Industrial fire brigades at refineries, fuel depots and warehouses need to put a large jet of water where radiant heat or the risk of explosion keeps people out. They need a radio-controlled tracked firefighting robot with a water cannon. A fire engine feeds it through two hoses that it drags behind, so it enters on 65 mm BS 336 instantaneous couplings with G2 1/2 threads.

The operator must see past low smoke and obstacles, and aim while the water runs. If power fails, the crew must be able to aim by hand and tow the robot out. After a stop command or lost radio, all motion ends and the water shuts off.

The maker is a special-vehicle fabricator who builds 40 a year. Tooling for the whole product must stay under €30,000. The shop's deburring drum takes pieces up to 300 mm; longer edges are dressed by hand.

| Need | Target or limit |
|---|---|
| Size in transport | 2,100 x 1,650 x 1,800 mm (length, width, height) |
| Mass, dry, without hoses | 730 kg, goal |
| Ground clearance | at least 200 mm |
| Speed on the level | at least 1.0 m/s |
| Slope | 25° |
| Pull on dry concrete | 5 kN for short pulls |
| Water | 2,000 L/min at 8 bar at the nozzle |
| Throw | 50 m |
| Highest working pressure | 12 bar |
| Aim | 80° to each side; 10° below level to 80° above |
| Operator's view | from at least 1.9 m above ground |
| Electrical system | 48 V, 6.5 kW rated |
| Endurance | half an hour of hard driving and two hours on station |
| Water off after a stop | within 20 s |
| Protection | IP65; 5 kW/m² of radiant heat for 10 minutes |
| Build cost | €45,000 |

**Design reasoning**

**What the jet and the slope ask**

At 8 bar, water leaves at about 40 m/s. A ring orifice of 1,100 mm² passes about 40 L/s with a discharge factor of 0.9, and the jet pushes back with 40 x 40 = 1.6 kN. At 12 bar the push is 2.4 kN. That is the load case, at any pan and tilt.

The pieces add up to about 823 kg, so I size with that and not with the goal. On 25° gravity takes 823 x 9.81 x sin 25° = 3.4 kN, and rolling about 0.4 kN more.

**A low hull between the tracks**

A hull above the belts would be wider and simpler. But the belts reach 616 mm, so its floor would stand near 620 instead of 250. The stowed head would rise from 1,572 to about 1,940 mm, over the limit. I put the hull between the belts, with the batteries on its floor.

The belts run 1,200 mm apart. A sideways jet at 955 mm gives 2.4 x 0.955 = 2.3 kN m of overturning; the weight resists with 8.07 x 0.6 = 4.8 kN m. That is on the level. Across a 25° slope, with the centre of mass about 0.45 m up, only 8.07 x (0.6 x cos 25° - 0.45 x sin 25°) = 2.9 kN m is left. Nose up with the jet ahead is no safer, as the rear wheels also stand about 0.6 m from the centre of mass; and either way gravity's 3.4 kN and the jet's 2.4 exceed a grip of 0.75 x 8.07 x cos 25° = 5.5 kN. Nose down, a jet to the side and 13° down still needs a grip of √(3.4² + 2.3²) / 6.8 = 0.6, which wet ground may not give. So a tilt sensor sits in the hull beside the mast. Beyond 10° in any direction, the controller keeps the main valve shut; if water runs, it shuts the valve and holds the tracks still for the 15 s that this takes. At 10°, 4.1 kN m is left against at most 2.7, with the jet 13° down, and the belts need a grip of (1.4 + 2.3) / 7.4 = 0.5. Whether wet ground gives that is to be tested.

Floor, sloping bow and end walls are one folded 4 mm S235 blank. The sides are flat 6 mm S355, because the drives and track frames hang on them. An aluminium hull would save much of the excess mass, but steel costs less to buy and weld and stands heat better. The cost aim speaks for steel, but the mass goal is then missed, and the buyer has yet to choose.

**Drives that hold a slope**

Each track has a 3 kW motor and a 30:1 planetary reducer: 9.5 x 30 x 0.92 = 262 N m. The sprocket's twelve pins at 60 mm pitch give a working radius of 115 mm, so both tracks pull about 4.5 kN at rating against the slope's 3.8. At 3,000 rpm the robot runs 1.2 m/s. The 700 N m peak would give 12 kN; grip limits that to about 0.75 x 8.07 = 6 kN.

The sprocket's centre stands 170 mm off the hull. Two 30208 taper bearings carry it, so the reducer sees only torque. An 8 mm doubler spreads the bending into the side. Spring brakes hold 16 x 30 = 480 N m per track, and release by hand for towing.

**Keeping the belt on in reverse**

A spring alone behind the front idler is the usual tensioner. In reverse both strands round the idler can carry 6.1 kN, so up to 12 kN push it back. A spring strong enough would load the belt all the time. I use a light spring, 48 N/mm x 60 mm = 2.9 kN, to take up slack, and a rigid M12 screw as backstop.

Eight sprung arms give each road-wheel station 60 mm of travel. Fixed wheels would be cheaper, but would lift a track off the ground over each stone. A 40 x 40 x 4 tube carries the arm pivots; a 10 mm plate on it holds dampers, rollers and idler.

**The water pipe is the monitor's post**

Two inlets meet in a 100 mm square stainless manifold. Its flat faces take all stubs without saddle cuts. At 12 bar its 8 mm wall, 84 mm between corners, bends to about 66 MPa (1.2 x 84²/12 over 8²/6).

The riser is 76.1 x 5 pipe. Just above the deck frame the worst aim, 13° down, puts 2,400 x 374 = 900 N m on it, or 48 MPa. A separate pedestal frame would take battery room, so a cross saddle and a lengthwise keel tie the riser to floor, frame and front bulkhead.

**One swivel for both axes**

Pan and tilt share a hollow 65 mm spigot form, two thin 6916 bearings and a 60:1 worm drive. Common bearings, worms and worm wheels for two axes serve the cost aim. The worm's 4.5° lead locks itself, so no brake is needed, and handwheels turn it without power.

The jet's line crosses both axes, so the motors don't fight its push. For tilt I take 13 kg of nozzle and water at 270 mm, 34 N m, plus 24 N m for a jet 10 mm off its axis. For pan on a 25° side slope I take 40 kg at 200 mm, 33 N m. Each drive gives 5 x 60 x 0.45 = 135 N m.

The bearings are the tight spot. With the jet upright, 2,400 x 255/40 = 15.3 kN falls on each pan bearing, before the head's weight and the 6 kN with which the water's pressure lifts the head, against a static rating of about 20. The combined load must be worked out before release; if it is too much, they must be spaced wider, which raises the jet.

In the nozzle, a sleeve slides over a fixed baffle, from straight jet to fog. An 800 N actuator moves it through a lever, which gives it 800 x 53/101 = 420 N.

**Seeing over the smoke**

A fixed mast would break the transport height. A 740 mm screw actuator inside a 110 mm aluminium column lifts the head on its own rod and four guide rods. It gives 500 N; mast and head together weigh 16 kg. At full height the guides are only 83 mm apart, centre to centre, so the head may sway. Stopping 200 mm lower would spread them to 283 and still give a view from 1.94 m. The head's servo gives 5 N m, for an almost balanced load.

**Power, stop and moving leads**

Half an hour of driving takes about 3.6 kWh with losses, and two hours on station 1.2. One 100 Ah pack holds 4.8 kWh and would end empty; I fit two.

The stop button opens the contactor, and the brakes close. It also drops the relay that feeds the other drives, and the main valve's spring shuts it in 15 s. Slow closing also spares the hoses a pressure surge. The sprays' valve hangs on the same relay and closes at once.

Four leads run part of a turn round the pedestal in a 400 mm loop that opens and tightens with pan. The head cable lies in five turns inside the column. Two hoses feed sprays that cool the front.

**Forty a year**

Laser cutting and folding need no special dies, so they make hull, deck, skirts and brackets. Small pieces that hands meet are tumbled; big panels have their edges dressed by hand. Only the two swivel housings, return bend and elbow are sand cast in A356, since their curved waterways and worm barrels would cost too much from solid. The sprocket is investment cast in 42CrMo4 with its pins. The camera canopy is sintered PA12, with no mould. Belts, dampers, reducers, motors, valves, cameras and batteries are bought.

**Build and service**

Manifold and riser are welded up on the bench, then into the tub. Track frames bolt on, followed by drives and sprockets. The belts slide on from the side while the outer discs are off; the tensioner is set last. Batteries, electrics, deck, monitor and mast follow. Screwed hatches open over batteries, controller and drives. A short pipe spool slides back in its coupling to free the main valve.

**Check**

- Size: met; 1,861 x 1,460 x 1,572 mm with the mast down, within 2,100 x 1,650 x 1,800.
- Mass: missed; about 823 kg against 730, mostly the steel hull's price. The buyer must choose: accept this mass, or pay for an aluminium hull that saves much of the excess.
- Clearance: 200 mm met as drawn, with 244 mm under the hull, 232 under its rubber drains and about 217 under the skirts' lower edges. Skirts 30 mm lower would cover more of the wheels, but miss at 187. At most 17 mm may go as the springs settle under the weight and the belts' pull; to be measured.
- Speed: met, 1.2 m/s against 1.0.
- Slope: met on rated torque without hoses, 4.5 kN against 3.8. Only 0.7 kN is left for the drag of full hoses; beyond that the motors need their short peak. Grip and hose drag to be tested.
- Pull: about 6 kN if grip reaches 0.75; to be tested.
- Water: about 2,400 L/min calculated; to be tested. Water runs at 12.8 m/s through the valve's 63 mm bore, so the engine must supply clearly more than 8 bar. The loss up to the nozzle must be worked out, as 12 bar is the ceiling.
- Inlets: met; two 65 mm BS 336 instantaneous couplings on G2 1/2 threads.
- Throw: about 60 m estimated; to be tested.
- 12 bar: the manifold's plain walls and the riser hold by calculation, at 66 and 48 MPa against a yield of about 205 for 304; its walls round the ports, the castings and the pan bearings' thin margin to be tested.
- Aim: met; 90° each way against 80°, -13° to +90° against -10° to +80°. Any lower, and the nozzle would meet the switch hood. With water running, tilt needs 34 + 24 = 58 of 135 N m; the seals' friction comes on top and is to be measured.
- View: met; colour cameras at 2.14 m against 1.9, thermal at 2.21. Sway to be tested; if it spoils the picture, the mast must stop lower.
- Electrical system: met; 48 V, 2 x 3 kW plus 0.5 kW of services, losses on top.
- Endurance: met by calculation, 4.8 of 9.6 kWh.
- Water off: met, 15 s of the 20 allowed for the cannon by the valve's rating, and the controller cuts the same circuits when the radio is lost. All motion ends with them; the brakes hold 2 x 480 / 0.115 = 8.3 kN against the slope's 3.4. Cooling sprays that stayed on would protect the robot where it stands, but miss the brief. Their valve is fed through the stop relay too and closes without power, so the heat test has to be passed with the sprays off.
- IP65 and heat: to be tested; foam seals, belts and the nylon canopy are the weak points.
- Hand aiming and towing: met, by handwheels, brake releases reached through the screwed drive hatches, and tow eyes. But without power the main valve stays shut. If the buyer wants water then too, its actuator needs a hand override, which isn't in the model yet.
- Cost and tooling: not costed; build and tools must be priced against €45,000 and €30,000 before release. The steel hull, shared swivel, few castings and mould-free canopy serve them.

The 10° limit for the water must be proved on wet ground before release, and the buyer's answer on mass must come before hull steel is cut.

design.py (build123d, millimetres) builds the pieces and their assembly, and ends with product, the parts list, where each made piece names the folder of its shop programs. Its other words: bodies: what moves as one, the first standing still; joins: how the copies of a body hold; joints: a tree, each at 0 in the pose drawn; stops: copies that meet at the end of a range; loops: pins that close a linkage; couples: gears, screws, belts and cables; springs: their two ends; cables: drawn only; order: each copy with the way it comes from, and how far; show: about six seconds of the product at work; yearly: how many are made in a year; spec: the ratings, loads, sizes and flows of such a product; drives: what moves each axis; tools: tool points with their payload. Part 1 of 6:

FILE: design.py
"""Tracked firefighting robot with a remote water monitor. x to the rear, z up, its left side at -y."""

import math

from build123d import *


# ---- Hull
HULL_HALF, SIDE_T, BELLY_T = 424, 6, 4  # half the inside width
HULL_OUT = HULL_HALF + SIDE_T
HULL_FRONT, HULL_REAR, HULL_FLOOR, HULL_TOP = -860, 690, 250, 624
GLACIS_TOP, GLACIS_FOOT = 480, -600
FLOOR_IN = HULL_FLOOR + BELLY_T
BULKHEADS = (-560, 160)
SHELF_Z, SHELF_T, SHELF_END = 400, 5, 500
RIM_T, RIM_HALF, RIM_OPEN = 6, 468, 405
SADDLE_HALF, SADDLE_T, COPE = 90, 6, 10  # the stool under the monitor; its plates are coped round the seams that they cross
DECK_Z, DECK_T, DECK_HALF, DECK_DROP = 635, 3, 476, 27
DECK_FRONT, DECK_SEAM, DECK_REAR = -885, 160, 705
DECK_EDGE = 450
HOOD_SCREW_X = (-760, -652, -545)
CROSS_SCREW_Y = (-310, -115, 115, 310)
FRONT_DECK_SCREWS = [(x, s * DECK_EDGE) for x in (-840, -340, -120) for s in (-1, 1)] + [(x, y) for x in (-501, 145) for y in CROSS_SCREW_Y] + [(x, DECK_EDGE) for x in HOOD_SCREW_X]
ANGLE_X, ANGLE_Y, ANGLE_L, ANGLE_H, ANGLE_SCREW_X = 70, 428, 132, 33, (-50, 50)
ANGLE_SCREWS = [(ANGLE_X + x, s * DECK_EDGE) for x in ANGLE_SCREW_X for s in (-1, 1)]
HOOD_SCREWS = [(x, -DECK_EDGE - 3) for x in HOOD_SCREW_X]
REAR_DECK_SCREWS = [(x, s * DECK_EDGE) for x in (235, 455, 660) for s in (-1, 1)] + [(x, y) for x in (352, 676) for y in CROSS_SCREW_Y]
HATCH_X, LID_END, HATCH_HALF, WELL_HALF = (-487, 87), 339, 420, 395  # flush covers over the batteries and the board
HATCH_SCREWS = [(x, y) for x in (-476, 76) for y in (150, 330)] + [(x, HATCH_HALF - 11) for x in (-400, -200, 0)] + [(x, 15) for x in (-420, -240, 50)] + [(-100, 114)]
LID_SCREWS = [(x, y) for x in (178, 329) for y in CROSS_SCREW_Y] + [(254, s * (HATCH_HALF - 11)) for s in (-1, 1)]
LID_STUDS = [(250, s * 60) for s in (-1, 1)]  # to lift it by
DRIVE_HATCH_AT, DRIVE_HATCH, DRIVE_HATCH_LAP = (514, 260), (304, 290), 22  # over each drive and its driver
DRIVE_HATCH_SCREWS = [(a * (DRIVE_HATCH[0] - DRIVE_HATCH_LAP) / 2, b * (DRIVE_HATCH[1] - DRIVE_HATCH_LAP) / 2) for a in (-1, 0, 1) for b in (-1, 0, 1) if a or b]
FLOOR_DRAINS, FLOOR_DRAIN_D = [(x, s * y) for x, y in ((-510, 60), (525, 300)) for s in (-1, 1)], 30
TOW_EYE_D, REAR_EYE = 42, (736, 340)
FOAM_T, FOAM_HOLE, SPACER_T, SPACER_D = 3, 13.5, 2, 14  # the gaskets are squeezed by a third, down to a spacer at each screw
STUD_D, STUD_H, STUD_Y = 36, 25, 448
REAR_STUDS = [(182 + 110 * k, s * STUD_Y) for k in range(4) for s in (-1, 1)]
FASCIA_STUDS = [(x, s * STUD_Y) for x in (-440, -240) for s in (-1, 1)]
PLATFORM_STUDS, HATCH_STUDS = [(110, s * 400) for s in (-1, 1)], [(-440, 70), (40, 70)]
PLATFORM_Z, PLATFORM_T = DECK_Z + STUD_H, 5
PLATFORM_TOP = PLATFORM_Z + PLATFORM_T
MONITOR_PLUGS, BOW_GLANDS = [(120, 170), (120, 230)], [(-770, -60), (-770, 60)]
WALL_GLANDS = [(-90, 520), (90, 520)]
HOOD_WAY = (-650, -345)  # cable way under the hood

# ---- Bumper, fascias and switch hood
NOSE_X, NOSE_TOP, NOSE_KNEE, NOSE_FOOT, NOSE_T = -968, 615, 445, (-896, 374), 3
CHEEK_T, CHEEK_SCREWS = 10, [(-825, 505), (-780, 505), (-780, 575)]
LAMP_Y, LAMP_Z, LAMP_W, LAMP_H = 289, 527, 250, 140
LAMP_SCREWS = [(a * 112, b * 46) for a in (-1, 1) for b in (-1, 1)]
FASCIA_X, FASCIA_HALF, FASCIA_TOP, FASCIA_T = -850, 203, 728, 3
WING_ANGLE, WING_L, FOOT_W = 9.5, 222, 23
FASCIA_SCREW_Y, WING_SCREW_S = (-90, 0, 90), (45, 195)
WING_FOOT_W, WING_SCREW_OUT = 29, 22  # the inner screw's tip passes in front of the hull's wall
SPRAY_Y, SPRAY_Z, SPRAY_T = 170, 708, 20
MARKER_Z, WING_MARKER_S, SIDE_MARKER_X, MARKER_HOLE = 682, 95, -118, 14
MARKER_SCREWS = [(a * 52, b * 11) for a in (-1, 1) for b in (-1, 1)]
SIDE_FASCIA_Y, SIDE_FASCIA_X = 430, (-470, -200, -15)
HOOD_X, HOOD_T, HOOD_BACK, SILL_T = (-790, -515), 3, -282, 4
HOOD_ROOF = [(-441, 771), (-413, 771), (-360, 751), (-295, 751), (HOOD_BACK, DECK_Z + HOOD_T)]
SILL_Y, SILL_Z, PANEL_SLOPE, PANEL_W, PANEL_H = -434, 660, 45, 255, 92
PANEL_SCREWS = [(a * 118, b * 36) for a in (-1, 1) for b in (-1, 1)] + [(-59, -36)]
ISOLATOR_X, SOCKET_X = 42, -62
ISOLATOR_SCREWS, SOCKET_SCREWS = [(a * 30, b * 30) for a in (-1, 1) for b in (-1, 1)], [(-24, 0), (24, 0)]
STOP_AT, TAIL_LAMP_AT = (-250, 575), (0, 570)  # on the rear wall

# ---- Running gear
TRACK_Y, BELT_W, BELT_T, TREAD_H, BELT_PITCH = 600, 180, 14, 18, 60
BELT_LINKS, CORD_DEPTH = 66, 4  # the belt keeps its pitch at the steel cords, so far under its running face
LUG_W, LUG_H, PINS = 60, 30, 12
LUG_SECTIONS = [(-3, 38, LUG_W), (8, 36, LUG_W - 4), (LUG_H, 4, LUG_W - 16)]  # depth, length, width; the 36 degree flank follows the path of an entering pin, with 1.4 of backlash
ROAD_D, SMALL_D, IDLER_D, SPROCKET_D = 210, 150, 240, round(PINS * BELT_PITCH / math.pi - 2 * CORD_DEPTH)
ROAD_Z, BELT_TOP = BELT_T + TREAD_H + ROAD_D / 2, 582
ROAD_X = [-415 + 330 * k for k in range(4)]
IDLER, RAMP, SPROCKET = (-817, BELT_TOP - IDLER_D / 2), (-704, 230), (556, 467)  # round all wheels the cords measure 3,960
ROLLERS = [(x, BELT_TOP + 2 - SMALL_D / 2) for x in (-232, 180)]
DISC_IN, DISC_OUT, DISC_SEAT = 35, 75, 57  # from the middle of the belt
HUB_D, HUB_HALF, AXLE_D, WHEEL_BEARING = 65, 32, 25, (25, 52, 15)
PRESS = 0.02  # bearing housings are N7
FRAME_T, ARM_T, ARM_IN, BOSS_D, BOSS_HALF = 10, 6, 24, 40, 22
PIVOT_D, PIVOT_FLATS, BUSH_D, BUSH_L, BUSH_FLANGE_T = 25, 30, 28, 20, 1.5
SLEEVE_OD, SLEEVE_BORE, CLEVIS_GAP = 20, 12.2, FRAME_T + 2  # bolts clamp these sleeves, and eyes and slots run on them; the gap takes rolled plate 0.9 over, its bow and the paint
ARM_REACH, PIVOT_Z, BUMP = 140, 240, 22
PIVOT_X = [x - ARM_REACH for x in ROAD_X]
ARM_HUB, ARM_LEVER, DAMPER_EYE = (ARM_REACH, ROAD_Z - PIVOT_Z), (14, 80), (-212, 90)  # from the pivot
WEB_START, WEB_END = BOSS_D / 2 + 4, math.hypot(*ARM_HUB) - HUB_D / 2  # from the pivot, along the arm
DAMPER_L, SPRING_SEAT, SPRING_L, SPRING_BORE = math.dist(ARM_LEVER, DAMPER_EYE), 30, 160, 40
SPRING_WIRE, END_SPRING_WIRE = 10, 11  # the end stations take the nose's weight, the jet and the belt's pull
BUMP_HUB = Vector(*ARM_HUB).rotate(Axis.Z, BUMP)
BUFFER_D, BUFFER_H, BUFFER_STUD = 40, 15, (8, 23)  # one pair of wheels can carry the whole robot on its springs and buffers
FRAME_LOW, FRAME_TOP = PIVOT_Z + BUMP_HUB.Y + HUB_D / 2 + BUFFER_H, ROLLERS[0][1]
BEAM_W, BEAM_WALL, BEAM_R, BEAM_X = 40, 4, 6, (-650, 616)  # the square tube that carries the pivots and takes their twist
BEAM_TOP = FRAME_LOW + BEAM_W
STAY_X, STAY_T, STAY_Z = [PIVOT_X[k] - 47 for k in (0, -1)], 10, 306  # they tie the beam to the hull at its end pivots
STAY_FOOT, STAY_SCREWS = (76, 124, 10), [(a * 24, z) for a in (-1, 1) for z in (-14, 42)]
SLIDER_BOLTS, SLIDER_L, TAKE_UP, SLACKEN = (105, 205), 225, 30, 12  # 30 forward takes up the 48 of belt that full bump frees; 12 back lets the belt on
THRUST_AT, THRUST_W, BOLT_WASHER_T = (125, -55), 25, 2.5  # from the idler's axis: the block that bears on the adjuster, 12 kN at full reverse pull
ADJUSTER_X, ADJUSTER_Z, ADJUSTER_L = IDLER[0] + THRUST_AT[0] + THRUST_W / 2, IDLER[1] + THRUST_AT[1], 70  # a rigid screw in the frame's own plane
ADJUSTER_NUT_X, ADJUSTER_NUT = ADJUSTER_X + 25, (30, 28, 20)
JACK_Y, JACK_L, JACK_PAD_T, JACK_BLOCK_T = 38, 100, 10, 15
RECOIL_D, RECOIL_WIRE, RECOIL_L, RECOIL_FREE, SEAT_T, SEAT_DIMPLE = 58, 8, 100, 160, 6, 4  # it only takes up slack: 1.8 kN in the belt as set, 0.9 at full take-up
RECOIL_X = IDLER[0] + SLIDER_L + JACK_PAD_T + SEAT_T
JACK_X = RECOIL_X + RECOIL_FREE + SEAT_T  # with the screw backed off, the spring is free
OUTRIGGER_X, OUTRIGGER_Z, OUTRIGGER_FOOT_T = (-470, -30, 320), 455, 10
OUTRIGGER_SCREWS = [(a * 58, b * 40) for a in (-1, 1) for b in (-1, 1)]
PIN_CIRCLE, PIN_D, SPROCKET_T, PIN_WASHER_T = SPROCKET_D - 24, 20, 10, 4
SPROCKET_HUB_D, HUB_PILOT, PIN_PILOT, PIN_THREAD = 68, 60, 15, 14  # hub and pins end in spigots that carry the outer disc
SPROCKET_HALF = DISC_IN + SPROCKET_T
PULLER_CIRCLE, PULLER_ANGLES = 130, (45, 135, 225, 315)  # M8 threads in the inner flange draw it off its shaft
PIN_END = SPROCKET_HALF - 0.5
DRIVE_CIRCLE, DRIVE_SCREWS, MOTOR_CIRCLE = 124, 6, 145
DRIVE_PILOT, DRIVE_FLANGE_T = 90, 14
DOUBLER_T, DOUBLER_HALF, DOUBLER_Z = 8, 122, (300, 612)  # on the hull's side, under each drive housing
CONE_IN, CUP_OUT = 12, 76  # bearings 30208, from the hull side
SEAL_LAND_D, SEAL_Z = 50, 100  # the lip seal runs on a hardened, plunge-ground land, DIN 3760
SPROCKET_IN, REDUCER_END, GRUB_Z = TRACK_Y - HULL_OUT - DISC_IN - SPROCKET_T, -155, -125
HUB_KEY, STUB_KEY = (12, 8, 70), (10, 8, 63)  # DIN 6885
HUB_KEY_Z, STUB_KEY_Z, SHAFT_D, STUB_D, STUB_END = TRACK_Y - HULL_OUT, -41, 40, 35, -76

# ---- Skirts
SKIRT_Y, SKIRT_T, SKIRT_BEVEL, SKIRT_DEPTH, PAN_DEPTH = 730, 2, 35, 30, 22
SKIRT_FACE = [(-560, 252), (508, 252), (540, 316), (512, 468), (462, 505), (-668, 505), (-716, 388)]  # its lower flange ends at 217, clear of the ground by more than 200
SKIRT_RECESS = [(-549, 271), (352, 271), (438, 425), (402, 486), (-508, 486), (-588, 327)]
SKIRT_SLOTS = [[(-662, 436), (-648, 418), (-611, 485), (-634, 485)], [(-637, 398), (-623, 380), (-566, 485), (-589, 485)],
               [(410, 275), (434, 275), (479, 359), (467, 378)], [(459, 275), (480, 275), (505, 321), (494, 339)]]
SKIRT_POST_X, SKIRT_POST_Z, SKIRT_SCREW_Z, TAB_T = (-370, 257), 422, (344, 394), 10
TAB_Y = SKIRT_Y - PAN_DEPTH - SKIRT_T

# ---- Waterway
PIPE_D, PIPE_WALL, PIPE_Z, PIPE_BORE = 76.1, 3, 330, 70
RISER_WALL = 5  # the riser is the monitor's post as well
MANIFOLD_X, MANIFOLD_W, MANIFOLD_WALL, MANIFOLD_HALF, INLET_Y = 610, 100, 8, 210, 150
MANIFOLD_R = 10
INLET_THREAD, INLET_PITCH = 75.18, 2.309  # G2 1/2
G14, G14_PITCH = 13.16, 1.337  # G1/4
G12, G12_PITCH = 20.96, 1.814  # G1/2
PORTS, PORT_D, PORT_BORE, PORT_THREAD = {"Drain cock": (-40, -29), "Relief valve": (40, 29)}, 22, 12, (44, 56)  # from the manifold's axis; the drain is level with the trunk's floor
COUPLING_X, COUPLING_L, COUPLING_GAP = 172, 94, 10  # the spool slides back into this gap to let the valve in or out
LOCK_SCREWS, LOCK_HALF, LOCK_SLIT = [(s * COUPLING_L / 4, 54) for s in (-1, 1)], 22, 6
VALVE_X, VALVE_W, VALVE_FLANGE_T, BALL_D = 45, 96, 15, 92
VALVE_SQUARE, VALVE_CIRCLE = 140, 145  # DN65 PN16, four M16
VALVE_BOLTS = [(a * VALVE_CIRCLE / math.sqrt(8), b * VALVE_CIRCLE / math.sqrt(8)) for a in (-1, 1) for b in (-1, 1)]
COOLING_Y = 110
FLANGE_D, FLANGE_CIRCLE, FLANGE_T = 200, 160, 22  # DN80 PN16

# ---- Monitor
PAN_X, TILT_X, TILT_Z, ELEVATION = -100, -355, 955, 6
PAN_FACE, TILT_FACE, TILT_WORM_ANGLE = 852, -145, 270
PAN_RANGE, TILT_RANGE = (-90, 90), (-13 - ELEVATION, 90 - ELEVATION)  # any lower, and the nozzle would meet the switch hood
BORE, NOSE_D, NOSE_L, SOCKET_L = 65, 80, 13, 14  # every joint of the waterway is a nose in a socket
LEAD_IN = 2  # at 30 degrees, for the O-rings
HOUSING_D, HOUSING_H, CHAMBER_D, COVER_T, SWIVEL_CIRCLE = 184, 60, 160, 10, 172
TILT_SCREW_ANGLES, PAN_SCREW_ANGLES = (42, 81, 126, 171, 216, 318), [45 * k for k in range(2, 8)]
RING_LOW, RING_HIGH, RING_W, RING_OD, RING_SHOULDER = 4, 44, 16, 110, 104  # bearings 6916
SPIGOT_FACE, SPIGOT_FLANGE_D, SPIGOT_FLANGE_T, SPIGOT_CIRCLE = 83, 132, 12, 112
SPIGOT_ANGLES = [22.5 + 45 * k for k in range(8)]
TILT_CLOCK = TILT_WORM_ANGLE + ELEVATION
LINER_D, LINER_BORE, LINER_SUNK, LINER_PROUD = 85, 80.3, 3, 2.5
CLIP_GROOVE, CLIP_T, CLIP_BACK, CLIP_LUG, CLIP_ROOM = 76.5, 2.5, 7.4, 8.6, 98  # DIN 471, 80 x 2.5: 93.7 over its lugs, and the liner's recess round them
WEEP_ANGLE, WEEP_W, WEEP_DEPTH, SEAT_CHAMFER = 292.5, 6, 5, 0.8
STOP_CIRCLE, STOP_PIN, STOP_PIN_DEPTH, STOP_HEAD_D = 147, (8, 30), 14, 13  # a pin in the spigot meets a screw's head on the cover
STOP_LEAD = math.degrees(math.asin((STOP_PIN[0] + STOP_HEAD_D) / STOP_CIRCLE))
PAN_STOPS, TILT_STOPS = ((clock + low - STOP_LEAD, clock + high + STOP_LEAD) for clock, (low, high) in ((0, PAN_RANGE), (TILT_CLOCK, TILT_RANGE)))
MOTOR_D, PAN_MOTOR_X, PAN_MOTOR_L = 56, 69, 256  # the pan motor lies beside the worm's barrel, and runs forward from its gear case
GEAR_CASE_D, GEAR_CASE_Z, PAN_WHEEL_SEAT = (88, 100), (8, 56), 94
PLUG_D, PLUG_AT, PLUG_L, BOOT_L, TIE_Z = 16, (*(v + d for v, d in zip((PAN_MOTOR_X, 0), Vector(36, 0).rotate(Axis.Z, 55))), -160), 76, 44, (-200, -60)  # the in-line plug tied under the pan motor
TILT_HEAD_D, TILT_HEAD_L, TILT_MOTOR_RISE, TILT_MOTOR_SPAN = 64, 33, 10, (62, 205)  # the tilt motor runs across behind the neck
PAN_WHEEL, TILT_WHEEL = (140, 14, 19), (100, 10, 17)  # handwheels DIN 950: rim, bore, length of the hub
MODULE, TEETH, WORM_PD, WHEEL_W, BACKLASH = 2.5, 60, 32, 18, 0.25
LEAD_ANGLE = math.degrees(math.asin(MODULE / WORM_PD))
LEAD, WHEEL_PD = (v * MODULE / math.cos(math.radians(LEAD_ANGLE)) for v in (math.pi, TEETH))
WORM_X, WORM_Z, WORM_HALF, WORM_SHANK, WORM_SEAT = (WHEEL_PD + WORM_PD) / 2, 30, 17, 25, 55
WORM_RAMP = WORM_HALF + 10  # the thread runs out on a cone, so that its ends are blunt
RING_SEAT, KEY_Z = RING_OD - PRESS, (RING_LOW + RING_W + RING_HIGH) / 2
WORM_BEARING, WHEEL_KEY = (20, 42, 12), (6, 6, 22)
BARREL_D, BARREL_HALF, CAP_CIRCLE, CAP_T = 58, 70, 50, 6
PAN_BARREL_HALF, BARREL_RELIEF, WEB_T = 140, 43, 10  # the long barrel is relieved up to its bearing seats
PAN_WEB = [(WORM_X, 136), (16, 136), (-50, 64), (2, 64), (2, 106), (20, 126), (WORM_X, 126)]  # a wall from the barrel's nose back to the wheel's chamber
PAN_GUSSET = [(WORM_X, -126), (WORM_X, -40), (0, -40), (0, -86), (WORM_X - BARREL_D / 2, -126)]
TILT_WEBS = ([(-74, 44), (-43, 101, 80), (0, 126, 120), (44, 140, 6), (56, 60), (0, 40)],  # down and forward from the tilt axis
             [(108, 60), (142, -6, 12), (168, -6, 6), (168, -44, 6), (108, -56)])
GEARMOTOR_SCREWS = [(a * 23.5, b * 23.5) for a in (-1, 1) for b in (-1, 1)]
DUCT_W, DUCT_H, DUCT_CHAMFER, DUCT_WALL, DUCT_Y, DUCT_R, DUCT_TURN = 96, 106, 25, 7, -225, 63, 61
BEND_FLANGE_T, DRAFT = 10, 1.5
NECK_D, NECK_WALL, ELBOW_BORE, ELBOW_FLANGE_T, ELBOW_END = 156, 8, 72, 24, 112
ELBOW_IN, ELBOW_STOCK = TILT_FACE + SPIGOT_FACE, 2.5
NOZZLE_CIRCLE, NOZZLE_ANGLES, COLLAR_D, COLLAR_T = 128, [30 + 60 * k for k in range(6)], 144, 18
BODY_D, BODY_FLAT, BODY_STEP, BODY_END, SLEEVE_SEAT = 110, 50, 268, 420, 92
SLEEVE_D, SLEEVE_REAR, SLEEVE_TIP, SLEEVE_FLAT = 130, 295, 452, 63
BAND_Z, BAND_W, BAND_T, SEAT_PLAY = (313, 407), 9.7, 1.5, 0.4  # the sleeve rides on two PTFE bands, clear of the body
LIP_SCREW_U, LIP_THREAD = 432, 14
SPIDER_T, STEM_D, BAFFLE_D, BAFFLE_U, BAFFLE_L = 12, 18, 76, BODY_END - 12.5, 24
STEM_PILOT, SPIDER_SOCKET, BAFFLE_SOCKET = 14, 4, 10  # the stem has a spigot and a faced shoulder at each end
VANES_U, VANES_T, VANES_D = 381, 6, 70  # a vaned guide centres the stem just behind the baffle, in a seat bored with the nozzle's mouth
LINK_T, LEVER_T, POST_L = 4, 6, 20
LINK_Y = -BODY_FLAT - POST_L - LEVER_T  # the outside of lever and bracket
LEVER_U, LEVER_V, LEVER_TOP, LEVER_LOW = 154, 15, 68, -86  # along and above the jet
ACTUATOR_U, BRACKET_SCREWS, DRAG_SCREWS = 394, [(205, -10), (258, -10)], (312, 337)
LAMP_PAD_V, LAMP_BAR_T, LAMP_BAR_SCREWS = NECK_D / 2 + 2, 4, [(-38, 96), (-14, 96)]
SPOT_U, SPOT_Y, SPOT_RISE, LAMP_POST_L = 88, (-136, 36), 35, 13  # the left lamp stands on a post, over the tilt housing
PAN_LOOP_D, TILT_LOOP_Z = 400, 740  # the leads keep slack at full pan to the left with the nozzle upright

# ---- Mast and head
MAST_X, COLUMN_W, COLUMN_WALL, COLUMN_LOW, COLUMN_TOP = 428, 110, 3, 390, 1290
MAST_FOOT, MAST_FOOT_T, MAST_BASE_T = (170, 210, 12), 12, 8
WIPER_T, WIPER_SCREWS = 2, [(a * 36, b * 18) for a in (-1, 1) for b in (-1, 1)]
MAST_SCREWS, AERIAL_AT = [(a * 52, b * 85) for a in (-1, 1) for b in (-1, 1)], (30, -88)
RODS, ROD_D, ROD_LOW, ROD_TOP, PUSH_ROD_D = [(a * 38, b * 38) for a in (-1, 1) for b in (-1, 1)], 12, 545, 1400, 28
LIFT_D, LIFT_TOP, CAP_LOW, CAP_TOP, ROD_BUSH = 50, 1274, COLUMN_TOP - 22, COLUMN_TOP + 8, (14, 20)
CHANNEL_W, CHANNEL_DEPTH = 40, 8  # in each face of the column
MAST_RAIL_W, MAST_RAIL_Z, MAST_RAIL_HOLES = 24, (670, 1060), [(0, 690 + 25 * k) for k in range(15)]
SHROUD_SCREWS = [(32, 850 + 90 * k) for k in range(3)]
LIFT_SCREWS, CAP_SCREW_Z, CAP_SCREW_X, CARRIAGE_T = [(0, -15), (0, 15)], 1278, (-27, 27), 20
BASE_WAY, COLUMN_WAY, NECK_WAY, SHELF_WAY = (0, 33), (32, 0), (19, 0), (345, 70)  # cable ways
HEAD_PLATE_T, SERVO_CIRCLE, SERVO_FLANGE_CIRCLE, TUB_LOW = 8, 57, 85, 1419
CANOPY_Z, CANOPY_T, VISOR_T = 1497, 3, 2
CANOPY_X, CANOPY_HALF, CANOPY_CORNER, CANOPY_DROP, CANOPY_BEVEL = -12, (114, 132), 54, 17, 6  # eight-sided, with a cheek at each cut corner
CHEEK_DEPTH = 16  # half of a cheek's face and of its foot, across and down from the roof:
CHEEK_FACE, CHEEK_FOOT = [(5, -70), (38, -12), (4, 2)], [(18, -78), (60, -10), (8, 3)]
CHEEK_VENTS = [((-20, -18), (-3, -47)), ((-9, -13), (6, -38)), ((4, -12), (13, -27))]  # slanted slots, from end to end
CHEEK_SLITS = [((26, -26), (10, -54)), ((26, -12), (8, -5))]  # the diamond round them, mirrored
TUB_FRONT, TUB_REAR, TUB_HALF, TUB_WALL = -102, 72, 78, 3
TUB_SIDE_T = 8
TUB_SCREWS = [(x, s * (TUB_HALF - TUB_SIDE_T / 2)) for x in (-36, 60) for s in (-1, 1)]
TUB_PROFILE = [(TUB_FRONT, CANOPY_Z - CANOPY_T), (TUB_FRONT, 1440), (TUB_FRONT + 16, TUB_LOW), (TUB_REAR - 22, TUB_LOW), (TUB_REAR, 1462), (TUB_REAR, CANOPY_Z - CANOPY_T)]
VIDEO_AT, VIDEO_SIZE, VIDEO_SCREWS = (48, 14), (36, 80, 22), [(6, -28), (6, 28)]  # under the canopy
CAMERA_Y, CAMERA_Z, CAMERA_SCREWS = 42, 1467, [(-20, -12), (20, 12)]
VISOR_TOP, VISOR_HALF, THERMAL_X = 1573, 52, (-84, 22)
THERMAL_SCREWS, VISOR_SCREWS = [(x, s * 30) for x in (-60, 5) for s in (-1, 1)], [(-50, 1510), (10, 1510)]
WHIP_AT = (60, -40)

# ---- Electrics
BATTERY_X, BATTERY_Y, BATTERY_SIZE, RAIL_T = -200, 265, (460, 250, 200), 12
BATTERY_SCREWS = [(a * 243, b * 90) for a in (-1, 1) for b in (-1, 1)]
UNITS = {"Motor driver": (110, 200, 55, 6), "Converter": (120, 70, 80, 3), "Contactor": (70, 70, 65, 3), "Fuse holder": (110, 40, 40, 5), "Branch fuses": (110, 40, 40, 3), "Radio": (90, 100, 30, 2), "Tilt sensor": (50, 32, 30, 1)}  # sizes, terminals
UNIT_AT = [("Motor driver", 421, -250), ("Motor driver", 421, 250), ("Converter", 260, 345), ("Contactor", 260, -170), ("Fuse holder", 260, -270), ("Branch fuses", 260, -350), ("Radio", 260, -20), ("Tilt sensor", 430, -96)]
BOARD_AT, BOARD_SIZE, BOARD_T, BOARD_LIFT = (260, 180), (110, 160), 1.6, 10
BOARD_SCREWS = [(a * x, y) for x, y in ((50, -75), (50, 75), (20, -12)) for a in (-1, 1)]  # the middle pair takes the push on the fuse holders
BOARD_PLUGS = {name: (s * 46, y) for s, row in ((-1, {"pan": 53, "tilt": 24, "nozzle": 5, "mast": -8, "valve": -21, "markers": -34, "headlamps": -47, "batteries": -62}),
                                                (1, {"supply": 56, "spots": 37, "head": 20, "cooling": 3, "radio": -12, "drivers": -29, "stop": -46, "tail": -62})) for name, y in row.items()}
BOARD_COVER_H, BOARD_COVER_HALF, BOARD_COVER_SCREWS = 50, 90, [(a * 45, b * 103) for a in (-1, 1) for b in (-1, 1)]

# ---- Taper roller bearing 30208
TAPER_BORE = 40  # bore
TAPER_OD = 80  # outside diameter
TAPER_T = 19.75  # width in all, back to back
TAPER_B = 18  # width of the inner ring
TAPER_CW = 16  # width of the outer ring
TAPER_RI = 1.5  # inner ring: corner radius at the back, smallest
TAPER_RO = 1.5  # outer ring: corner radius at the back, smallest
TAPER_ROLLER = 9.4  # roller diameter, middle
TAPER_N = 17  # rollers
TAPER_ANGLE = 13.856  # outer raceway from the axis
TAPER_LEAN = 11.992  # roller axis from the shaft's axis
TAPER_APEX = -131.026  # height where the cones meet
TAPER_S = 144.387  # from there to the roller's middle

PITCH = {3: 0.5, 4: 0.7, 5: 0.8, 6: 1, 8: 1.25, 10: 1.5, 12: 1.75, 16: 2, G14: G14_PITCH}
X, Y, Z = Vector(1, 0, 0), Vector(0, 1, 0), Vector(0, 0, 1)
UP, DOWN = (Align.CENTER, Align.CENTER, Align.MIN), (Align.CENTER, Align.CENTER, Align.MAX)
CUT = Mode.SUBTRACT


# ================================================================ Features
def top(z):
    return Plane.XY.offset(z)


def side(y):
    """x and z of the product; its normal is -y."""
    return Plane.XZ.offset(-y)


def across(x):
    """y and z of the product; its normal is +x."""
    return Plane.YZ.offset(x)


def polar(d, angles, centre=(0, 0)):
    """Points on a circle: at the given angles, or so many evenly spaced."""
    angles = [360 * k / angles for k in range(angles)] if isinstance(angles, int) else angles
    return [(centre[0] + d / 2 * math.cos(math.radians(a)), centre[1] + d / 2 * math.sin(math.radians(a))) for a in angles]


def shifted(points, by):
    return [(p[0] + by[0], p[1] + by[1]) for p in points]


def span(x0, x1, y0, y1, r=0):
    return [(x0, y0, r), (x1, y0, r), (x1, y1, r), (x0, y1, r)]


def centred(w, h, r=0, at=(0, 0)):
    return span(at[0] - w / 2, at[0] + w / 2, at[1] - h / 2, at[1] + h / 2, r)


def outline(points):
    """A face through corners (x, y) or (x, y, radius)."""
    corners, edges = [], []
    for before, here, after in zip(points[-1:] + points, points, points[1:] + points[:1]):
        p, r = Vector(*here[:2]), here[2] if len(here) > 2 else 0
        a, b = (Vector(*before[:2]) - p).normalized(), (Vector(*after[:2]) - p).normalized()
        half = math.radians(a.get_angle(b)) / 2
        corners.append((p + a * (r / math.tan(half)), p + (a + b).normalized() * (r / math.sin(half) - r), p + b * (r / math.tan(half))) if r else (p,))
    for here, after in zip(corners, corners[1:] + corners[:1]):
        if len(here) > 1:
            edges.append(Edge.make_three_point_arc(*here))
        if (after[0] - here[-1]).length > 1e-6:
            edges.append(Edge.make_line(here[-1], after[0]))
    return Face(Wire(edges))


def wrapped(circles):
    """The face inside a taut band round circles (x, y, r), given counter-clockwise."""
    normals = []
    for (x0, y0, r0), (x1, y1, r1) in zip(circles, circles[1:] + circles[:1]):
        normals.append(math.degrees(math.atan2(y1 - y0, x1 - x0) - math.acos((r0 - r1) / math.dist((x0, y0), (x1, y1)))))
    edges = []
    for k, (x, y, r) in enumerate(circles):
        start, turn, following = normals[k - 1], (normals[k] - normals[k - 1]) % 360, circles[(k + 1) % len(circles)]
        arc = polar(2 * r, (start, start + turn / 2, start + turn), (x, y))
        edges += [Edge.make_three_point_arc(*arc), Edge.make_line(arc[-1], polar(2 * following[2], [normals[k]], following)[0])]
    return Face(Wire(edges))


def plate(plane, shape, thickness, mode=Mode.ADD):
    """Extrudes corners or a face from the plane, along its normal."""
    extrude(plane * (outline(shape) if isinstance(shape, list) else shape), abs(thickness), dir=plane.z_dir * math.copysign(1, thickness), mode=mode)


def inset(points, by, closed=True):
    """The corners moved to the left of their edges."""
    p, moved = [Vector(*q[:2]) for q in points], []
    lefts = [Z.cross((b - a).normalized()) for a, b in zip(p, p[1:] + p[:1])]
    for k, q in enumerate(p):
        a, b = lefts[k - 1 if closed or k else 0], lefts[k if closed or k < len(p) - 1 else k - 1]
        moved.append(tuple(q + (a + b) * (by / (1 + a.dot(b))))[:2])
    return moved


def folded(points, t):
    """The section of sheet that lies left of a line, bent at a radius of one thickness."""
    turns = [(Vector(*b) - Vector(*a)).cross(Vector(*c) - Vector(*b)).Z > 0 for a, b, c in zip(points, points[1:], points[2:])]
    near, far = [0, *(2 * t if left else t for left in turns), 0], [0, *(t if left else 2 * t for left in turns), 0]
    return [(*p, r) for p, r in zip(points, near)] + [(*p, r) for p, r in zip(inset(points, t, False), far)][::-1]


def fold(plane, a, b, t, angle):
    """Bends the edge a-b (sheet to its left) toward the plane's normal. Gives the flange's plane: origin at b, x toward a, y outward."""
    a, b = plane.from_local_coords(a), plane.from_local_coords(b)
    up, along = plane.z_dir, (a - b).normalized()
    axis = Axis(b + up * (2 * t if angle > 0 else -t), along if angle > 0 else -along)
    revolve(Face(Wire.make_polygon([a, b, b + up * t, a + up * t])), axis, abs(angle))
    turn = Axis((0, 0, 0), axis.direction)
    return Plane(axis.position + (b - axis.position).rotate(turn, abs(angle)), along, up.rotate(turn, abs(angle)))


def turned(profile, plane=Plane.XY, mode=Mode.ADD):
    """Revolves corners (diameter, z) or (diameter, z, chamfer) about the plane's normal."""
    p, points = [Vector(q[0] / 2, q[1]) for q in profile], []
    for k, q in enumerate(profile):
        points += [p[k] + (p[j] - p[k]).normalized() * q[2] for j in (k - 1, (k + 1) % len(p))] if len(q) > 2 else [p[k]]
    revolve(Face(Wire.make_polygon([plane.from_local_coords((q.X, 0, q.Y)) for q in points])), Axis(plane.origin, plane.z_dir), mode=mode)


def rounds(plane, points, d, length, mode=Mode.ADD):
    """Cylinders from the plane along its normal, or against it if the length is negative."""
    with Locations(*[plane.location * Pos(*p) for p in points]):
        Cylinder(d / 2, abs(length), align=UP if length > 0 else DOWN, mode=mode)


def holes(plane, points, d, depth):
    rounds(plane, points, d, depth, CUT)


def tapped(plane, points, d, depth):
    """Blind threads against the plane's normal, drilled three pitches deeper."""
    core, deep = round(d - PITCH[d] + 0.01, 1), depth + 3 * PITCH[d]
    for p in points:
        turned([(0, 0), (d, 0), (d, -depth), (core, -depth), (core, -deep), (0, -deep - 0.3 * core)], Plane(plane.location * Pos(*p)), CUT)


def sunk(plane, points, d, depth, proud=0):
    """Holes against the plane's normal, countersunk for ISO 10642 screws."""
    head, clear = 2.24 * d, {4: 4.5, 5: 5.5, 6: 6.6, 8: 9}[d]
    for p in points:
        turned([(0, proud), (head + 2 * proud, proud), (clear, (clear - head) / 2), (clear, -depth), (0, -depth)], Plane(plane.location * Pos(*p)), CUT)


def key_seat(key, d, z, depth, s=1):
    """A DIN 6885 seat on the +x or -x side of a shaft."""
    plate(across(s * (d / 2 - depth)), centred(key[0], key[2], key[0] / 2, (0, z)), s * key[1], CUT)


def tube(plane, d, wall, length):
    rounds(plane, [(0, 0)], d, length)
    holes(plane, [(0, 0)], d - 2 * wall, length)


def box_tube(plane, w, wall, r, length):
    plate(plane, centred(w, w, r), length)
    plate(plane, centred(w - 2 * wall, w - 2 * wall, max(r - wall, 0)), length, CUT)


def hexagon(plane, flats, height):
    plate(plane, polar(flats / math.cos(math.pi / 6), 6), height)


def seal_groove(z, way=1, d=NOSE_D, play=0.1):
    """Corners of a groove for a 3 mm O-ring, in a shaft that is under d by the play."""
    return [(d - play, z - 2), (d - 4.8, z - 2), (d - 4.8, z + 2), (d - play, z + 2)][::way]


def unit_terminals(name):
    length, _, _, count = UNITS[name]
    return [((k + 0.5) * length / count - length / 2, 0) for k in range(count)]


def unit_screws(name):
    return [(a * (UNITS[name][0] / 2 - 8), b * (UNITS[name][1] / 2 + 7)) for a in (-1, 1) for b in (-1, 1)]


ORIGIN, CORNERS = [(0, 0)], (45, 135, 225, 315)


# ================================================================ Hull
def make_belly():
    with BuildPart() as part:
        line = [(HULL_FRONT, HULL_TOP), (HULL_FRONT, GLACIS_TOP), (GLACIS_FOOT, HULL_FLOOR), (HULL_REAR, HULL_FLOOR), (HULL_REAR, HULL_TOP)]
        plate(side(HULL_HALF), folded(line, BELLY_T), 2 * HULL_HALF)
        holes(across(HULL_FRONT), WALL_GLANDS, 20.5, BELLY_T)
        rear = across(HULL_REAR)
        holes(rear, [(s * INLET_Y, PIPE_Z) for s in (-1, 1)], 80.3, -BELLY_T)
        holes(rear, shifted(PORTS.values(), (0, PIPE_Z)), PORT_D + 0.3, -BELLY_T)
        holes(top(HULL_FLOOR), FLOOR_DRAINS, FLOOR_DRAIN_D, BELLY_T)
        holes(rear, [STOP_AT], 22.3, -BELLY_T)
        holes(rear, [TAIL_LAMP_AT], MARKER_HOLE, -BELLY_T)
        holes(rear, shifted(MARKER_SCREWS, TAIL_LAMP_AT), 4, -BELLY_T)
    return part.part


def make_hull_side():
    lap = 6  # land for the fillet weld
    (x, z), ear = REAR_EYE, 46
    with BuildPart() as part:
        face = side(0)
        plate(face, [(HULL_FRONT - lap, HULL_TOP), (HULL_FRONT - lap, GLACIS_TOP - 3), (-824, 440, 10), (-824, 324, 10), (-788, 290, 10), (-654, 290, 10),
                     (GLACIS_FOOT - 2, HULL_FLOOR - lap, 10), (HULL_REAR + lap, HULL_FLOOR - lap, 10), (x + ear, z - ear / 2, 20), (x + ear, z + ear / 2, 20),
                     (HULL_REAR + lap, z + 2 * ear, 20), (HULL_REAR + lap, HULL_TOP)], SIDE_T)
        holes(face, [(-778, 338), REAR_EYE], TOW_EYE_D, SIDE_T)
        holes(face, [p for x in STAY_X for p in shifted(STAY_SCREWS, (x, STAY_Z))], 11, SIDE_T)
        plate(face, [(-742, 310, 3), (-704, 310, 3), (-728, 342, 3)], SIDE_T, CUT)
        holes(face, CHEEK_SCREWS + polar(DRIVE_CIRCLE, DRIVE_SCREWS, SPROCKET), 11, SIDE_T)
        holes(face, [SPROCKET], DRIVE_PILOT + 0.4, SIDE_T)
        holes(face, [p for x in OUTRIGGER_X for p in shifted(OUTRIGGER_SCREWS, (x, OUTRIGGER_Z))], 11, SIDE_T)
    return part.part


def make_bulkhead():
    notch = 66  # passes the pipe coupling
    with BuildPart() as part:
        plate(across(0), [(-HULL_HALF, HULL_TOP), (-HULL_HALF, FLOOR_IN + 12), (12 - HULL_HALF, FLOOR_IN), (-notch, FLOOR_IN), (-notch, SHELF_Z - 14, 30),
                          (notch, SHELF_Z - 14, 30), (notch, FLOOR_IN), (HULL_HALF - 12, FLOOR_IN), (HULL_HALF, FLOOR_IN + 12), (HULL_HALF, HULL_TOP)], BELLY_T)
        for y in (-215, 215):
            plate(across(0), centred(330, 160, 40, (y, 510)), BELLY_T, CUT)
            plate(across(0), centred(260, 70, 30, (y, 325)), BELLY_T, CUT)
    return part.part


def make_shelf():
    with BuildPart() as part:
        face = top(SHELF_Z)
        plate(face, span(BULKHEADS[1] + BELLY_T, SHELF_END, -HULL_HALF, HULL_HALF), -SHELF_T)
        plate(face, centred(COLUMN_W + 1, COLUMN_W + 1, 3, (MAST_X, 0)), -SHELF_T, CUT)  # steadies the foot of the mast
        holes(face, [SHELF_WAY], 32, -SHELF_T)
        holes(face, shifted(LOCK_SCREWS[1:], (COUPLING_X, 0)), 20, -SHELF_T)  # for the key to the pipe coupling
        holes(face, [p for name, x, y in UNIT_AT for p in shifted(unit_screws(name), (x, y))] + shifted(BOARD_COVER_SCREWS, BOARD_AT), 5, -SHELF_T)
        holes(face, shifted(BOARD_SCREWS, BOARD_AT), 3, -SHELF_T)
    return part.part


def make_stool_saddle():  # cradles the riser from floor to rim, and takes the jet's roll
    slot = PIPE_D / 2 + 0.15
    half = [(SADDLE_HALF, FLOOR_IN), (SADDLE_HALF, HULL_TOP), (slot + COPE, HULL_TOP), (slot, HULL_TOP - COPE), (slot, PIPE_Z - slot, slot)]
    with BuildPart() as part:
        plate(across(PAN_X - SADDLE_T / 2), half + [(-y, *more) for y, *more in half[::-1]], SADDLE_T)
    return part.part


def make_stool_keel():  # a girder from the riser to the front bulkhead, between floor and rim; it takes the jet's pitch and downward push
    front, pipe, foot, elbow = BULKHEADS[0] + BELLY_T, PAN_X - PIPE_D / 2, PAN_X - SADDLE_T / 2, PIPE_Z - PIPE_D / 2
    x0, x1, z0, z1, brace = front + 46, pipe - 46, FLOOR_IN + 46, HULL_TOP - 50, 66
    with BuildPart() as part:
        face = side(BELLY_T / 2)
        plate(face, [(front, FLOOR_IN), (foot, FLOOR_IN), (foot, elbow), (pipe, elbow), (pipe, HULL_TOP - COPE), (pipe - COPE, HULL_TOP), (front + 42, HULL_TOP), (front, HULL_TOP - 34)], BELLY_T)
        plate(face, [(x0, z0, 20), (x1 - brace, z0, 20), (x0, z1 - 16, 20)], BELLY_T, CUT)
        plate(face, [(x1, z1, 20), (x0 + brace, z1, 20), (x1, z0 + 16, 20)], BELLY_T, CUT)
        for x in (x for x, y in HATCH_SCREWS if y < PIPE_D / 2 and x < pipe):  # the seam stops short of the hatches' threads
            plate(face, centred(50, 2 * COPE, 6, (x, HULL_TOP)), BELLY_T, CUT)
    return part.part


def make_drive_doubler():  # spreads the overhung sprocket's 1.4 kN m to rim, rear wall and floor
    with BuildPart() as part:
        face = side(0)
        plate(face, span(SPROCKET[0] - DOUBLER_HALF, SPROCKET[0] + DOUBLER_HALF, *DOUBLER_Z, 30), DOUBLER_T)
        holes(face, polar(DRIVE_CIRCLE, DRIVE_SCREWS, SPROCKET), 11, DOUBLER_T)
        holes(face, [SPROCKET], DRIVE_PILOT + 0.4, DOUBLER_T)
    return part.part


def make_battery_rail():
    with BuildPart() as part:
        plate(top(0), centred(30, BATTERY_SIZE[1] - 20, 4), RAIL_T)
        holes(top(0), [(0, y) for _, y in BATTERY_SCREWS[:2]], 8, RAIL_T)
    return part.part


def sided(points, s):
    return [(x, s * y, *more) for x, y, *more in points]


def rim_frame(thickness, riser_hole, screw_hole):
    """The frame under the deck: openings at the bow, over each battery, over the board and at the stern; its spine holds the riser."""
    face, spine, boss = top(0), 35, 128
    plate(face, span(DECK_FRONT + 8, DECK_REAR - 8, -RIM_HALF, RIM_HALF, 6), thickness)
    bow = [(-835, 350, 10), (-808, 377, 10), (-808, RIM_OPEN, 10), (-514, RIM_OPEN, 10)]
    well = [(-462, spine, 10), (PAN_X - boss, spine, 10), (PAN_X - boss, boss, 60), (PAN_X + boss, boss, 60), (PAN_X + boss, spine, 10), (62, spine, 10), (62, WELL_HALF, 8), (-462, WELL_HALF, 8)]
    for window in (bow + sided(bow, -1)[::-1], well, sided(well, -1), span(190, 318, -WELL_HALF, WELL_HALF, 10), span(364, 662, -RIM_OPEN, RIM_OPEN, 10)):
        plate(face, window, thickness, CUT)
    holes(face, [(PAN_X, 0)], riser_hole, thickness)
    holes(face, MONITOR_PLUGS, 34, thickness)
    holes(face, RIM_SCREWS, screw_hole, thickness)


def make_rim():
    with BuildPart() as part:
        rim_frame(RIM_T, PIPE_D + 0.3, 6)
    return part.part


def make_deck_gasket():  # closed-cell EPDM
    with BuildPart() as part:
        rim_frame(FOAM_T, FLANGE_D + 4, FOAM_HOLE)
    return part.part

def deck_sheet(x0, x1, lip_in_front):
    """A deck cover with its two sides and one end folded down."""
    face, half, leg = top(DECK_Z - DECK_T), DECK_HALF - 2 * DECK_T, DECK_DROP - 2 * DECK_T
    x0, x1 = (x0 + 2 * DECK_T, x1) if lip_in_front else (x0, x1 - 2 * DECK_T)
    plate(face, span(x0, x1, -half, half), DECK_T)
    end = ((x0, half - 1), (x0, 1 - half)) if lip_in_front else ((x1, 1 - half), (x1, half - 1))
    for a, b in (((x0, -half), (x1, -half)), ((x1, half), (x0, half)), end):
        plate(fold(face, a, b, DECK_T, -90), span(0, math.dist(a, b), 0, leg), DECK_T)
    return face


def wing(s):
    """The outside of the front fascia's wing at deck level: x along it, y up, z forward."""
    turn = Rot(0, 0, -s * WING_ANGLE)
    return Pos(FASCIA_X + 2 * FASCIA_T, s * FASCIA_HALF, DECK_Z) * turn * Pos(-2 * FASCIA_T, 0, 0) * Location(Plane((0, 0, 0), -Y, -X))


FASCIA_SCREWS = [(FASCIA_X - 16, y) for y in FASCIA_SCREW_Y] + [tuple((wing(s) * Pos(-s * d, 0, WING_SCREW_OUT)).position)[:2] for s in (-1, 1) for d in WING_SCREW_S]
RIM_SCREWS = FRONT_DECK_SCREWS + ANGLE_SCREWS + HOOD_SCREWS + FASCIA_SCREWS + REAR_DECK_SCREWS + LID_SCREWS + HATCH_SCREWS + sided(HATCH_SCREWS, -1)


def make_front_deck():
    with BuildPart() as part:
        face = deck_sheet(DECK_FRONT, DECK_SEAM - 0.5, True)
        holes(face, FRONT_DECK_SCREWS + ANGLE_SCREWS + HOOD_SCREWS + FASCIA_SCREWS, 6.6, DECK_T)
        holes(face, MONITOR_PLUGS + BOW_GLANDS, 20.5, DECK_T)
        plate(face, span(HATCH_X[0] - 1, HATCH_X[1] + 1, -HATCH_HALF - 1, HATCH_HALF + 1, 9), DECK_T, CUT)
        plate(face, centred(200, 60, 20, HOOD_WAY), DECK_T, CUT)
    return part.part


def hatch_opening(centre=(0, 0)):
    return centred(*(size - 2 * DRIVE_HATCH_LAP for size in DRIVE_HATCH), 10, centre)


def make_rear_deck():
    with BuildPart() as part:
        face = deck_sheet(DECK_SEAM + 0.5, DECK_REAR, False)
        holes(face, REAR_DECK_SCREWS + shifted(MAST_SCREWS, (MAST_X, 0)), 6.6, DECK_T)
        plate(face, span(DECK_SEAM - 20, LID_END + 1, -HATCH_HALF - 1, HATCH_HALF + 1, 9), DECK_T, CUT)
        plate(face, centred(COLUMN_W + 2, COLUMN_W + 2, 3, (MAST_X, 0)), DECK_T, CUT)
        holes(face, shifted([AERIAL_AT], (MAST_X, 0)), 14, DECK_T)
        for centre in (DRIVE_HATCH_AT, *sided([DRIVE_HATCH_AT], -1)):
            plate(face, hatch_opening(centre), DECK_T, CUT)
            holes(face, shifted(DRIVE_HATCH_SCREWS, centre), 6.6, DECK_T)
    return part.part


def make_drive_hatch():
    with BuildPart() as part:
        plate(top(0), centred(*DRIVE_HATCH, 10), DECK_T)
        holes(top(0), DRIVE_HATCH_SCREWS, 6.6, DECK_T)
    return part.part


def make_hatch_gasket():  # closed-cell EPDM
    with BuildPart() as part:
        plate(top(0), centred(*DRIVE_HATCH, 10), FOAM_T)
        plate(top(0), hatch_opening(), FOAM_T, CUT)
        holes(top(0), DRIVE_HATCH_SCREWS, FOAM_HOLE, FOAM_T)
    return part.part


def make_deck_angle():  # guards the platform's edge
    t, half = DECK_T, ANGLE_L / 2
    with BuildPart() as part:
        face = top(0)
        plate(face, [(-half, ANGLE_Y + 2 * t), (half, ANGLE_Y + 2 * t), (half, DECK_EDGE + 14, 4), (-half, DECK_EDGE + 14, 4)], t)
        leaf = fold(face, (-half, ANGLE_Y + 2 * t), (half, ANGLE_Y + 2 * t), t, 90)
        plate(leaf, [(0, 0), (ANGLE_L, 0), (ANGLE_L, ANGLE_H - 2 * t, 6), (0, ANGLE_H - 2 * t, 6)], t)
        holes(face, [(x, DECK_EDGE) for x in ANGLE_SCREW_X], 6.6, t)
    return part.part


def make_battery_hatch():  # turned over for the left side
    with BuildPart() as part:
        face = top(-DECK_T / 2)
        plate(face, [(HATCH_X[0], 0.5), (HATCH_X[1], 0.5), (HATCH_X[1], HATCH_HALF, 8), (HATCH_X[0], HATCH_HALF, 8)], DECK_T)
        holes(face, [(PAN_X, 0)], FLANGE_D + 4, DECK_T)
        holes(face, HATCH_SCREWS, 6.6, DECK_T)
    return part.part


def make_service_lid():
    with BuildPart() as part:
        plate(top(DECK_Z), [(DECK_SEAM + 0.5, -HATCH_HALF), (LID_END, -HATCH_HALF, 8), (LID_END, HATCH_HALF, 8), (DECK_SEAM + 0.5, HATCH_HALF)], -DECK_T)
        holes(top(DECK_Z), LID_SCREWS, 6.6, -DECK_T)
    return part.part


def make_deck_stud():
    with BuildPart() as part:
        turned([(8, 0), (STUD_D, 0, 1), (STUD_D, STUD_H, 1), (8, STUD_H)])
    return part.part


def make_platform():  # one half, turned over for the left side
    x0, step, _ = SIDE_FASCIA_X
    wide, narrow, rear = STUD_Y + STUD_D / 2, SIDE_FASCIA_Y - FASCIA_T - 2, 137
    (x, near), (_, far) = MONITOR_PLUGS
    with BuildPart() as part:
        face = top(-PLATFORM_T / 2)
        plate(face, [(x0, 0.5), (rear, 0.5), (rear, narrow, 10), (step - 4, narrow, 2), (step - 4, wide, 6), (x0, wide, 6)], PLATFORM_T)
        holes(face, FASCIA_STUDS + PLATFORM_STUDS + HATCH_STUDS, 9, PLATFORM_T)
        holes(face, [(PAN_X, 0)], FLANGE_D + 4, PLATFORM_T)
        plate(face, span(x - 22, rear + 20, near - 22, far + 22, 15), PLATFORM_T, CUT)
    return part.part


# ================================================================ Bumper, fascias, hood
def make_nose_panel():
    with BuildPart() as part:
        plate(side(HULL_OUT), folded([(DECK_FRONT - 5, NOSE_TOP), (NOSE_X, NOSE_TOP), (NOSE_X, NOSE_KNEE), NOSE_FOOT], NOSE_T), 2 * HULL_OUT)
        face = across(NOSE_X)
        plate(face, span(-120, 120, 580, 640, 8), 90, CUT)  # hand hold
        holes(face, [(50 * i, 487 + 25 * k) for i in range(-2, 3) for k in range(4)], 13, NOSE_T)
        for s in (-1, 1):
            plate(face, centred(LAMP_W - 44, LAMP_H - 28, 20, (s * LAMP_Y, LAMP_Z)), NOSE_T, CUT)
            holes(face, shifted(LAMP_SCREWS, (s * LAMP_Y, LAMP_Z)), 5.5, NOSE_T)
        slope = (Vector(NOSE_FOOT[0], 0, NOSE_FOOT[1]) - Vector(NOSE_X, 0, NOSE_KNEE)).normalized()
        holes(Plane((NOSE_X, 0, NOSE_KNEE), slope, slope.cross(Y)), [(24 + 25 * k, 55 * i) for i in range(-6, 7) for k in range(3)], 12, NOSE_T)
    return part.part


def make_tow_cheek():
    with BuildPart() as part:
        face = side(0)
        plate(face, [(-1050, 585, 8), (-1044, 524, 8), (NOSE_FOOT[0], NOSE_FOOT[1] - 6, 4), (-755, 480, 10), (-755, 602, 10), (-890, 602), (-890, NOSE_TOP), (-1017, NOSE_TOP, 8)], CHEEK_T)
        holes(face, [(-997, 566)], 46, CHEEK_T)
        holes(face, [(-992, 512)], 13, CHEEK_T)
        for window in ([(-924, 592), (-890, 558), (-890, 592)], [(-934, 578), (-934, 496), (-892, 532)], [(-878, 590), (-878, 548), (-824, 590)], [(-916, 462), (-886, 424), (-886, 470)]):
            plate(face, [(*p, 2) for p in window], CHEEK_T, CUT)
        holes(face, CHEEK_SCREWS, 10, CHEEK_T)
    return part.part


def make_lamp_guard():
    t, bar, w, h = 3, 4, LAMP_W - 56, LAMP_H - 36
    with BuildPart() as part:
        plate(top(0), centred(LAMP_W, LAMP_H, 30), t)
        for i in range(4):
            for k in range(2):
                plate(top(0), centred(w / 4 - bar, h / 2 - bar, 4, ((i - 1.5) * w / 4, (k - 0.5) * h / 2)), t, CUT)
        holes(top(0), LAMP_SCREWS, 5.5, t)
    return part.part


def make_front_fascia():
    t, low = FASCIA_T, DECK_Z + 2 * FASCIA_T
    with BuildPart() as part:
        face = across(FASCIA_X)
        plate(face, span(-FASCIA_HALF, FASCIA_HALF, low, FASCIA_TOP), t)
        plate(fold(face, (-135, low), (135, low), t, -90), span(0, 270, 0, FOOT_W), t)
        for s in (-1, 1):
            ends = [(s * FASCIA_HALF, low), (s * FASCIA_HALF, FASCIA_TOP)][::s]
            fold(face, *ends, t, WING_ANGLE)
            leaf = Plane(wing(s) * Pos(0, 0, -t))
            plate(leaf, span(*sorted((0, -s * WING_L)), 2 * t, FASCIA_TOP - DECK_Z), t)
            a, b = sorted((-s * 30, -s * WING_L))
            plate(fold(leaf, (a, 2 * t), (b, 2 * t), t, 90), span(0, b - a, 0, WING_FOOT_W), t)
            marker = (-s * WING_MARKER_S, MARKER_Z - DECK_Z)
            holes(leaf, shifted(MARKER_SCREWS, marker), 4.5, t)
            holes(leaf, [marker], MARKER_HOLE, t)
            holes(face, [(s * SPRAY_Y, SPRAY_Z)], 22, t)
            holes(face, [(s * SPRAY_Y + y, 660) for y in (-14, 14)], 5.5, t)
        holes(top(DECK_Z), FASCIA_SCREWS, 6.6, t)
    return part.part
